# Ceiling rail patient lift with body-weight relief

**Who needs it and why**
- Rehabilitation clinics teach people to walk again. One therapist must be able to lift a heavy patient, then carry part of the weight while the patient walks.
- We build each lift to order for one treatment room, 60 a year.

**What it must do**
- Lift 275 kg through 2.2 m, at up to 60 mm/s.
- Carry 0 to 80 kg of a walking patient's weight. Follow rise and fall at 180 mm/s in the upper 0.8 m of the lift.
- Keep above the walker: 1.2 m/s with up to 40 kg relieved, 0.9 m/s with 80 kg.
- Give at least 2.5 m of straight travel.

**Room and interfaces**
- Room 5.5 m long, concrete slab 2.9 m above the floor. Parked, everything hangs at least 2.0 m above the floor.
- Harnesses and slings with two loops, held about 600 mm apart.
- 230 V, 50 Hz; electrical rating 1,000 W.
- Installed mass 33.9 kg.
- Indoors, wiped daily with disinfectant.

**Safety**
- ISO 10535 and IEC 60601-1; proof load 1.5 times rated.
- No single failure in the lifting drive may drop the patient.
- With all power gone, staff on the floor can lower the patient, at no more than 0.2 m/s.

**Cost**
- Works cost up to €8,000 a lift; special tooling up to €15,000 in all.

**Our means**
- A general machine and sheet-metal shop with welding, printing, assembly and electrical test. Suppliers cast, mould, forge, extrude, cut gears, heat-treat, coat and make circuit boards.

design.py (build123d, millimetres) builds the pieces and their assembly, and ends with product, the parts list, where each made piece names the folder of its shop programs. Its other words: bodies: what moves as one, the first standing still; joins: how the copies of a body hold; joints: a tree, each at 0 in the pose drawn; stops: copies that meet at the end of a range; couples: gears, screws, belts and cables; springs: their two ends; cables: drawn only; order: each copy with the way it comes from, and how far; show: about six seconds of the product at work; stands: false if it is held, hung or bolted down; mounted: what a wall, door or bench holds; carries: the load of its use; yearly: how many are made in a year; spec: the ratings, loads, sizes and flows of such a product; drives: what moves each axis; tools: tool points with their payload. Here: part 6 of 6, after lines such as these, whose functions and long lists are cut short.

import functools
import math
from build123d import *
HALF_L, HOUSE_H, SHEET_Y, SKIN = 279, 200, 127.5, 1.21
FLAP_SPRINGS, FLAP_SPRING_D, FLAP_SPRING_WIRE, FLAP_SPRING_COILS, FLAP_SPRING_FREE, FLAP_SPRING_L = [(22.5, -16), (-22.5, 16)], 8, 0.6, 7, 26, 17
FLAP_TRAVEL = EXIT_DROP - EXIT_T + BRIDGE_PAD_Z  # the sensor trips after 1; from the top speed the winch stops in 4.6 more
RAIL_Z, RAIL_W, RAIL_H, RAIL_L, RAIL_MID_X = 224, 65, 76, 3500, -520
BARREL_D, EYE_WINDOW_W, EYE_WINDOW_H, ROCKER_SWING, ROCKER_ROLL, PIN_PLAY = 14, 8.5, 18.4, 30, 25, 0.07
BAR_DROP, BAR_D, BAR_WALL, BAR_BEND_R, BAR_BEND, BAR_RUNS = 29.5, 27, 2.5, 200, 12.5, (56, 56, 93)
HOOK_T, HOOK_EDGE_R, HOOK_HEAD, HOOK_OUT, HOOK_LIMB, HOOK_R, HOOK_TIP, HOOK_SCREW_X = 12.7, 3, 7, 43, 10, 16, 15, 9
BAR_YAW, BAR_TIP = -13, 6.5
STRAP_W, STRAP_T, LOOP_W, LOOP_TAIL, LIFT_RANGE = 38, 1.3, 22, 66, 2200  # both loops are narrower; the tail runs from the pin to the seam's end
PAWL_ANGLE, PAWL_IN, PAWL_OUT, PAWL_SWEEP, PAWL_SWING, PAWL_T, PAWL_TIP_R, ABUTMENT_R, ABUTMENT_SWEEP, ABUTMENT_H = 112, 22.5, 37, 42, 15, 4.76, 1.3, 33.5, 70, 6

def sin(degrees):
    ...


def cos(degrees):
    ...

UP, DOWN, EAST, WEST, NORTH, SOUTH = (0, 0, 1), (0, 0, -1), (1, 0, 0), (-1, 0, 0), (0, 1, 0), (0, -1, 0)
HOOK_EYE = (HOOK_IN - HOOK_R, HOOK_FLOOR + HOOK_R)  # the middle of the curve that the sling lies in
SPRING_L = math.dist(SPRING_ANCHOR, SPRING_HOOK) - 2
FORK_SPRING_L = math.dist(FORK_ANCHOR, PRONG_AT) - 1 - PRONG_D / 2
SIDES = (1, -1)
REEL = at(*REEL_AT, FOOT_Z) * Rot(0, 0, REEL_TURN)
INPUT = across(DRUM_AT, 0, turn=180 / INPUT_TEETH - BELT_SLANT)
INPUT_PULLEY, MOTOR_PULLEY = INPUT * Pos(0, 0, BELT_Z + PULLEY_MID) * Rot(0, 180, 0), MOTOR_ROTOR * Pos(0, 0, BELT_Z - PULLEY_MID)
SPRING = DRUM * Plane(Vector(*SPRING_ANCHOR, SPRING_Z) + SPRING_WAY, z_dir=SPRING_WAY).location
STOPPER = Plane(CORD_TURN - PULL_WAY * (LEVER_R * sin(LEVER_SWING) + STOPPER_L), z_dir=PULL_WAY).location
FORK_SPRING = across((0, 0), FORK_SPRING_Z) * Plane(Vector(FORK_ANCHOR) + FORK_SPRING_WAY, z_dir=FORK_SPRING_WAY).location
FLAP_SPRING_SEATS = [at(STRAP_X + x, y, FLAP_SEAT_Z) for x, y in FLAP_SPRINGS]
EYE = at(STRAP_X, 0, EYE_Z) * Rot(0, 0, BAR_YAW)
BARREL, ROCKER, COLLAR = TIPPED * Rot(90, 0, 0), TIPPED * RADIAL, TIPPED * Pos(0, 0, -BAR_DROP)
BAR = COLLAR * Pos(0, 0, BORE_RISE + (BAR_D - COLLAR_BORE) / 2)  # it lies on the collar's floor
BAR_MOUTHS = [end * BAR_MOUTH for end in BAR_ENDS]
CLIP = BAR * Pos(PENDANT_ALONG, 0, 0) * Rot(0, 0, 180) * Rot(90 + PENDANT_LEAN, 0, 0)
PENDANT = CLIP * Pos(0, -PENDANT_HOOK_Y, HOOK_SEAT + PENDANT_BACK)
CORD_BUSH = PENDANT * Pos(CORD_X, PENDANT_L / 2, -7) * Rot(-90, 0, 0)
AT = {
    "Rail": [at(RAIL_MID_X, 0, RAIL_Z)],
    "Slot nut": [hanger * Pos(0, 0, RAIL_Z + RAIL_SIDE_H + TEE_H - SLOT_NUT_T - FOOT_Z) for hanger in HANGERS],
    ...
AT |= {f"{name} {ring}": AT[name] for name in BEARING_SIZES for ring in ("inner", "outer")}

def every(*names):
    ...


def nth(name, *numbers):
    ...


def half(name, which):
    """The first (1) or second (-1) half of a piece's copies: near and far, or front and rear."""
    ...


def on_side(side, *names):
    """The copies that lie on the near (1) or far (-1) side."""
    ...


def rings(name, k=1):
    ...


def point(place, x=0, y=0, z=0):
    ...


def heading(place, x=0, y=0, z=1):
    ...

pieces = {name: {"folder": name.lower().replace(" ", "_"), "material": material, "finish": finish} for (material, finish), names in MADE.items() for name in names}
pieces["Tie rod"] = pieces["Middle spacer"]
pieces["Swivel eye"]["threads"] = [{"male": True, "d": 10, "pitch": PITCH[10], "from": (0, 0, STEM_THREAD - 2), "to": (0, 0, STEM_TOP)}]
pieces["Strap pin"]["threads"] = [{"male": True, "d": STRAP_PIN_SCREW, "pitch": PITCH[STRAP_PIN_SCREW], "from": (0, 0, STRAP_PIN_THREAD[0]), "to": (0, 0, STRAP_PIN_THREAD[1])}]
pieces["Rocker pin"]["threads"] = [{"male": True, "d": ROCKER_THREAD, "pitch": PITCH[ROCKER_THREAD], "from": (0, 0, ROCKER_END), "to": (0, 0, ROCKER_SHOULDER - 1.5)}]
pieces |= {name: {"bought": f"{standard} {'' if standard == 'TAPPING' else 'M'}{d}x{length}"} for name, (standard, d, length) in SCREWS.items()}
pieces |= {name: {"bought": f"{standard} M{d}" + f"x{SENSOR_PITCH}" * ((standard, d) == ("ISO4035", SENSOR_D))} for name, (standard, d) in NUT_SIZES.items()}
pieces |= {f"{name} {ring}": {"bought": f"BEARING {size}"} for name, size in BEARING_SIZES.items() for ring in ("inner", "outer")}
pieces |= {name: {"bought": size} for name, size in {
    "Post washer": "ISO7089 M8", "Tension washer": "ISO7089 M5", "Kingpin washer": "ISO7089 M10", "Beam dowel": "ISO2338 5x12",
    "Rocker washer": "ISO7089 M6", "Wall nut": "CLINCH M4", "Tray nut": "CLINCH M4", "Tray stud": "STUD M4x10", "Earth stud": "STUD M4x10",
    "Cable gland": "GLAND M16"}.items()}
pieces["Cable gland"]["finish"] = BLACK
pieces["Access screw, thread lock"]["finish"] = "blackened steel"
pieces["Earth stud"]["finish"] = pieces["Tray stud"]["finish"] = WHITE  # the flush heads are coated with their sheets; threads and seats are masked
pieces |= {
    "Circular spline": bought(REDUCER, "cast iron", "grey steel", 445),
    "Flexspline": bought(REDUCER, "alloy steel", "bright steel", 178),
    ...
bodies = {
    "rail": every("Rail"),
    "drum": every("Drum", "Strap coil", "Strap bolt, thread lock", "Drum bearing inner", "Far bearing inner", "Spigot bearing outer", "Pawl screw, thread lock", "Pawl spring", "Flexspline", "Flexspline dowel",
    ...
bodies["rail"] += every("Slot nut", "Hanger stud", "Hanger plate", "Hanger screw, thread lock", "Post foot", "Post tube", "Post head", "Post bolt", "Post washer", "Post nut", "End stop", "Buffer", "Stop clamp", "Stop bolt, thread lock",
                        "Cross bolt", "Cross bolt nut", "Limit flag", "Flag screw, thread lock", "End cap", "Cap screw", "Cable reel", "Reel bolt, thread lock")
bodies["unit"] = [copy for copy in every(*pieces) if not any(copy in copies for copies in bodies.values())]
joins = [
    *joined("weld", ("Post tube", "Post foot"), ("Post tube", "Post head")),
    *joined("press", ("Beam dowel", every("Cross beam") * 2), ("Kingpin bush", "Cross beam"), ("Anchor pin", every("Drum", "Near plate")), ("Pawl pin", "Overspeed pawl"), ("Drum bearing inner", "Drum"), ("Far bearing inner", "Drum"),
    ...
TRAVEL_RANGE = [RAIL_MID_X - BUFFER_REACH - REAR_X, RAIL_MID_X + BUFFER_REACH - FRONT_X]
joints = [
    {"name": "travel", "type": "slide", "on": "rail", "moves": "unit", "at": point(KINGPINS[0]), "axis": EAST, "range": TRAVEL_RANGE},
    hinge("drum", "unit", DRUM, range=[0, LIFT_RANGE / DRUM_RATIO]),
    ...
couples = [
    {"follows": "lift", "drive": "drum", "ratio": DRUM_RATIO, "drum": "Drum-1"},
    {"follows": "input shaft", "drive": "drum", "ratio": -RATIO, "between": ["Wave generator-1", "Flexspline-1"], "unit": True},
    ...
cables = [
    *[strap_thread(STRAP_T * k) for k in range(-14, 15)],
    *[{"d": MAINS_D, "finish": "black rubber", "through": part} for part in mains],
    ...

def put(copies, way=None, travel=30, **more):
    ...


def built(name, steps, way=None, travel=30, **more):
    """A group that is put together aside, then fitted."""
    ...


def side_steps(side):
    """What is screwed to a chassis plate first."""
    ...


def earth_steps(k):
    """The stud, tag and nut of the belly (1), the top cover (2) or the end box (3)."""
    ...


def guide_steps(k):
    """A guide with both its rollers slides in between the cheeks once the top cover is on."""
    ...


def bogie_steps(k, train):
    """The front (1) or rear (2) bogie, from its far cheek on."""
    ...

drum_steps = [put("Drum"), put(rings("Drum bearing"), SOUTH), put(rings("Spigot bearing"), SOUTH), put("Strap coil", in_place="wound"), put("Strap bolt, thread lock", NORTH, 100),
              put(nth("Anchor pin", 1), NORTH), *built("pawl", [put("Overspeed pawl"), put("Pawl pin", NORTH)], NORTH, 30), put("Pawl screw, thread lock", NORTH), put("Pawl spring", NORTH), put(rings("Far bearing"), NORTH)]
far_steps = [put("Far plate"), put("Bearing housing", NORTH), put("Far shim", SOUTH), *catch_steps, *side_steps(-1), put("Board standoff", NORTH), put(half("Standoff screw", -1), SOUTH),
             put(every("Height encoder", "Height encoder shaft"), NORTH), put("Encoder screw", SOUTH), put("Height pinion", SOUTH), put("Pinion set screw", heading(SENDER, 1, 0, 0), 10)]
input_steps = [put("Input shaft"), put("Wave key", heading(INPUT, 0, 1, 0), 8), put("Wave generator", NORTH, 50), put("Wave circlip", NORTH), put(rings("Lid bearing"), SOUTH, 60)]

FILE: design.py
motor_steps = [put(every("Lift motor", "Lift motor rotor")), put("Motor plate", SOUTH, 40), put("Motor screw", NORTH), put("Motor nut", SOUTH), put("Motor pulley", SOUTH),
               put(nth("Pulley set screw, thread lock", 2), heading(MOTOR_PULLEY, 1, 0, 0), 10)]
train_steps = [put(every("Travel motor", "Travel motor shaft"), NORTH), put("Travel motor screw, thread lock", SOUTH), put("Travel pinion", SOUTH), put(nth("Idler shim", 2), SOUTH),
               *built("idler", [put("Idler gear"), put(rings("Idler bearing"), SOUTH)], SOUTH, 30), put(nth("Idler shim", 1), SOUTH)]
box_steps = [put("Box tray"), put("Tray stud", DOWN), put("Mains filter", UP), put(nth("Earth terminal", 1), UP), put(nth("Earth terminal", 6), UP), put(nth("Stud nut", 1, 2, 3), UP)]
bridge_steps = [put("Stop bridge"), put("Sensor bracket", UP), put("Bracket screw, thread lock", UP), *built("top sensor", [put("Top sensor"), put(nth("Sensor nut", 2), NORTH)], NORTH, 30),
                put(nth("Sensor nut", 1), SOUTH, 12), put(every("Flap pin", "Sensor pin"), UP)]
SCREEN_WAY, BACK_WAY = heading(PENDANT), heading(PENDANT, z=-1)
swivel_steps = [put("Swivel body"), *built("eye", [put("Swivel eye"), put("Rocker barrel", heading(BARREL))], DOWN, 30),
                put(every("Thrust bearing seat", "Thrust bearing washer"), UP, 50), put("Stem nut, thread lock", UP, 40), put("Stem pin", heading(EYE, 0, 1, 0), 40),
                *[put(nth("Access screw, thread lock", k), heading(screw), 10) for k, screw in enumerate(AT["Access screw, thread lock"], 1)], put("Strap loop", UP, 40), put("Strap pin", SOUTH, 60)]
spreader_steps = [put("Spreader tube"), put("Collar", along="Spreader tube-1"),
                  put("Collar screw, thread lock", heading(BAR, z=-1), 15), put("Spreader pad", along="Spreader tube-1"),
                  *[step for k, mouth in enumerate(BAR_MOUTHS, 1) for step in (*built(f"hook {k}", [put(nth("Hook", k)), put(nth("Tube plug", k), heading(mouth, -1, 0, 0), 40)], heading(mouth, 1, 0, 0), 45),
                                                                               put(nth("Hook screw, thread lock", k), heading(mouth, 0, 1, 0)))]]
pendant_steps = [put("Pendant front"), put("Display", BACK_WAY), put("Display screw", BACK_WAY), put(every("Stop switch", "Stop button"), SCREEN_WAY), put("Stop switch nut", BACK_WAY),
                 *built("pendant back", [put("Pendant back"), put("Cord bush", heading(CORD_BUSH)), put("Pendant hook", BACK_WAY), put("Pendant hook screw", BACK_WAY)], BACK_WAY, 40), put("Pendant screw", BACK_WAY)]
unit_steps = [
    put("Near plate"), put("Switch standoff", NORTH), put(half("Standoff screw", 1), SOUTH), put("Reducer housing", SOUTH), put("Housing screw, thread lock", NORTH), *side_steps(1),
    put(every("Angle potentiometer", "Angle potentiometer shaft"), SOUTH, 40), put("Potentiometer nut", NORTH), put("Angle fork", NORTH), put(nth("Anchor pin", 2), NORTH), put("Fork spring", DOWN, 15),
    *[put(nth("Strap switch", k) + nth("Switch lever", k), NORTH) for k in (1, 2)], put("Switch screw", NORTH), *built("drum", drum_steps, NORTH, 150),
    *[step for k in (1, 2) for step in built(f"beam {k}", [put(nth("Cross beam", k)), put(nth("Kingpin bush", k), UP), put(nth("Beam dowel", k), SOUTH), put(nth("Beam dowel", k + 2), NORTH)], NORTH, 30)],
    put(half("Beam screw, thread lock", 1), SOUTH), put("Tie rod", NORTH), put(half("Tie screw", 1), SOUTH), *built("bridge", bridge_steps, NORTH, 90), put(half("Bridge screw, thread lock", 1), SOUTH),
    *built("keeper", [put("Keeper axle"), put("Keeper roller", SOUTH, 90), put(nth("Keeper circlip", 1), SOUTH, 40), put(nth("Keeper circlip", 2), NORTH, 40)], NORTH, 30), put(nth("Keeper screw", 1), SOUTH),
    *built("far side", far_steps, NORTH, 50), put(half("Beam screw, thread lock", -1) + half("Tie screw", -1) + half("Bridge screw, thread lock", -1) + nth("Keeper screw", 2), NORTH),

    *built("roller", [put("Strap roller"), put(rings("Roller bearing", 1), SOUTH), put(nth("Roller sleeve", 3), NORTH, 45), put(rings("Roller bearing", 2), NORTH)], path=[(8, 0, 30), (0, 0, 160)]),
    put(nth("Roller sleeve", 1, 2), UP, 190), put("Load pin", NORTH, 140), put("Load pin screw, thread lock", NORTH),
    put("Flexspline", SOUTH, 50), put("Flexspline dowel", SOUTH, 60), put("Clamp ring", SOUTH, 50), put("Flexspline screw, thread lock", SOUTH, 60), put("Circular spline", SOUTH), *built("input", input_steps, SOUTH, 60),
    *built("lid", [put("Reducer lid"), put("Shaft seal", SOUTH), put("Lid shim", NORTH)], SOUTH, 80), put("Lid screw, thread lock", SOUTH, 40),
    put(every("Brake key", "Pulley key"), heading(INPUT, 0, 1, 0), 8), put(every("Brake magnet", "Brake hub", "Brake rotor", "Brake lever"), SOUTH, 60), put("Brake screw, thread lock", SOUTH), put("Input pulley", SOUTH, 40),
    put(nth("Pulley set screw, thread lock", 1), heading(INPUT_PULLEY, 1, 0, 0), 10), *built("lift motor", motor_steps, SOUTH, 120), put("Belt", in_place="threaded"), put("Tension washer", SOUTH), put("Tension screw, thread lock", SOUTH),
    *built("front bogie", bogie_steps(1, train_steps), UP, 90), *built("rear bogie", bogie_steps(2, []), UP, 90), put("Kingpin washer", DOWN, 18), put("Kingpin nut", DOWN, 16),
    put(every("Lift drive", "Braking resistor"), SOUTH), put(on_side(1, "Case screw, thread lock"), SOUTH), put(every("Travel drive", "Stop relay", "Backup battery", "Control board") + nth("Earth terminal", 2, 7), NORTH),
    put(on_side(-1, "Case screw, thread lock") + every("Board screw", "Earth screw"), NORTH), *built("supply", [put("Power supply"), put("Supply bar", SOUTH), put("Supply screw", SOUTH)], NORTH, 30), put("Bar screw", NORTH),
    *built("belly", [put("Belly cover"), put(half("Wall nut", 1), WEST, 10), put("Pendant socket", UP, 20), put("Socket washer", DOWN, 15), put("Socket nut", DOWN, 15), put("Bond grommet", EAST, 10), *earth_steps(1)], DOWN, 140), put(half("Skin screw", 1), DOWN),
    put("Seam trim", UP, 15), *built("top", [put("Top cover"), put(half("Wall nut", -1), WEST, 10), put("Lead relief", UP, 12), put("Fairlead", WEST, 12), put("Fairlead nut", EAST, 12), *earth_steps(2)], UP, 150), put(half("Skin screw", -1), UP),
    *[put(nth("Front apron", k) + nth("Rear apron", k), path=[(0, 0, 2.5), (0, 60 * side, 2.5)]) for k, side in ((1, -1), (2, 1))],
    *[step for k in (1, 2) for step in built(f"travel sensor {k}", [put(nth("Travel sensor", k)), put(nth("Travel sensor nut", k), UP)], UP, 30)],
    put(half("Travel sensor nut", -1), path=[(0, 0, -15), (-40, 0, 0), (0, -110, 0)]),
    *[step for k in (1, 2, 3, 4) for step in guide_steps(k)], put("Guide screw", SOUTH), put("Guide nut", NORTH),
    put("Cord stopper", heading(STOPPER, z=-1), 15), put("Pull ring", WEST), put("Edge trim", SOUTH, 80), put("Far edge trim", NORTH, 80), put("Side cover", SOUTH, 80), put("Far side cover", NORTH, 80),
    *[step for side, way in ((1, SOUTH), (-1, NORTH)) for step in (put(half("Cover screw", side) + half("Hole plug", side), way), put(half("Boss disc", side), way))],
    put("Flap spring", DOWN), put("Exit plate", DOWN), put("Exit screw, thread lock", DOWN),
    *built("box", [put("End box"), put(half("Tray nut", 1), NORTH, 10), put(half("Tray nut", -1), SOUTH, 10), put("Cable gland", EAST), put("Gland nut", WEST, 12), *earth_steps(3)], EAST, 30), put("Box screw", EAST),
    *built("tray", box_steps, DOWN, 50), put(half("Tray screw", 1), SOUTH), put(half("Tray screw", -1), NORTH),
    *built("hood", [put("Mains hood"), put("Hood relief", UP, 15)], UP, 90), put(nth("Stud nut", 4, 5), UP, 90),
]
order = [
    put("Rail"), *[put(nth("Slot nut", k), WEST if k == 1 else EAST, RAIL_L) for k in (1, 2, 3)], put("Hanger stud", UP), put("Hanger plate", UP), put("Hanger screw, thread lock", UP, 50),
    *[step for k in (1, 2, 3) for step in built(f"post {k}", [put(nth("Post foot", k)), put(nth("Post tube", k), UP), put(nth("Post head", k), UP)], UP, 30)],
    put("Post bolt", DOWN, 26), put("Post washer", UP, 15), put("Post nut", UP, 15),
    *built("unit", unit_steps, EAST, RAIL_MID_X + RAIL_L / 2 + 2 * HALF_L),
    *[step for k, way in ((1, EAST), (2, WEST)) for step in (*built(f"stop {k}", [put(nth("End stop", k)), put(nth("Buffer", k), (-way[0], 0, 0))], way, 100), put(nth("End cap", k), way), put(half("Cap screw", way[0]), way))],
    put("Cross bolt", SOUTH, 90), put("Cross bolt nut", NORTH), put("Stop clamp", DOWN), put("Stop bolt, thread lock", DOWN), put("Limit flag", SOUTH), put("Flag screw, thread lock", SOUTH),
    *built("reel", [put(nth("Post foot", 4)), put(nth("Post tube", 4), UP), put(nth("Post head", 4), UP), put("Cable reel", DOWN), *[put(nth("Reel bolt, thread lock", k), path=[(0, 0, 18), heading(REEL, 0, 60 * side, 18)]) for k, side in ((1, 1), (2, -1))]], DOWN, 30), put("Cable hanger", UP),
    *built("swivel", swivel_steps, DOWN, 40), *built("spreader", spreader_steps, heading(BAR, z=-1), 40), put("Rocker pin", heading(ROCKER), 46), put("Rocker washer", heading(ROCKER, z=-1), 12),
    put("Rocker nut, thread lock", heading(ROCKER, z=-1), 12), put("Rocker lock pin", heading(ROCKER, 0, 1, 0), 15),
    {"group": "pendant", "steps": pendant_steps}, put(["@pendant"], path=[heading(BAR, -8, 0, 0), heading(CLIP, 0, 45, 0)]), put("Pendant plug", DOWN),
]

RATED_LOAD, HOOK_SHARES = 2700, (0.6, 0.4)  # N, a patient of 275 kg, who seldom hangs evenly
product = {
    "name": "Ceiling rail patient lift with body-weight relief",
    "yearly": 60,
    "pieces": pieces,
    "bodies": bodies,
    "joins": joins,
    "joints": joints,
    "stops": [{"joint": "travel", "at": TRAVEL_RANGE[0], "between": ["Bogie guide-4", "Buffer-2"]}, {"joint": "travel", "at": TRAVEL_RANGE[1], "between": ["Bogie guide-1", "Buffer-1"]},
              {"joint": "pawl", "at": 0, "between": ["Overspeed pawl-1", "Drum-1"]}, {"joint": "pawl", "at": PAWL_SWING, "between": ["Overspeed pawl-1", "Ratchet ring-1"]},
              {"joint": "exit flap", "at": 0, "between": ["Flap pin-1", "Stop bridge-1"]}, {"joint": "exit flap", "at": FLAP_TRAVEL, "between": ["Exit plate-1", "Stop bridge-1"]},
              *[{"joint": "rocker", "at": side * ROCKER_SWING - BAR_TIP, "between": ["Rocker pin-1", "Swivel eye-1"]} for side in SIDES]],
    "couples": couples,
    "springs": [{"copy": "Pawl spring-1", "from": ["drum", point(SPRING)], "to": ["pawl", point(SPRING, z=SPRING_L)]},
                {"copy": "Fork spring-1", "from": ["unit", point(FORK_SPRING)], "to": ["angle fork", point(FORK_SPRING, z=FORK_SPRING_L)]},
                *[{"copy": copy, "from": ["exit flap", point(seat)], "to": ["unit", point(seat, z=FLAP_SPRING_L)]} for copy, seat in zip(every("Flap spring"), FLAP_SPRING_SEATS)]],
    "drives": [
        {"joint": "drum", "by": ["Lift motor-1", "Lift motor rotor-1"], "rated": 116, "peak": 304, "speed": 360, "brake": True},  # 3.1 kN on a full drum; 235 mm/s follows a walker's rise and fall, and lifts run at 60
        # The load pin limits the speed, so that the drive's 180 N or the brake's 200 N stop the carriage within 235 mm: 1200 mm/s with up to 40 kg on the strap, 900 with 80 kg, 250 with more
        {"joint": "travel", "by": ["Travel motor-1", "Travel motor shaft-1"], "rated": 60, "peak": 180, "speed": 1200, "brake": True},  # empty, the pressure rollers give the tyres a grip of 110 N
    ],
    "tools": [{"on": "Spreader tube-1", "at": point(BAR), "payload_kg": 275}],
    "cables": cables,
    "order": order,
    "show": [{"move": {"travel": -900, "drum": 1100}, "seconds": 2}, {"move": {"swivel": 103, "drum": 1500}, "seconds": 1.2}, {"move": {"travel": -1500, "drum": 900, "rocker": -15}, "seconds": 1.3},
             {"move": {"travel": 0, "drum": 0, "swivel": 0, "rocker": 0}, "seconds": 2.5}],
    "carries": [{"on": every("Hook"), "newtons": RATED_LOAD}],
    "stands": False,
    "mounted": every("Post head"),
    "spec": {"grams": 33900, "volts": 230, "watts": 1000,
             "work": [{"drive": "drum", "by": "motor", "out": "lift", "travel": LIFT_RANGE, "newtons": RATED_LOAD, "rated": 116000}],
             "loads": [{"on": hook, "newtons": share * RATED_LOAD, "way": DOWN, "at": point(mouth, HOOK_EYE[0] + HOOK_R * sin(2 * BAR_BEND), 0, HOOK_EYE[1] - HOOK_R * cos(2 * BAR_BEND))}
                       for hook, mouth, share in zip(every("Hook"), BAR_MOUTHS, HOOK_SHARES)]},
}
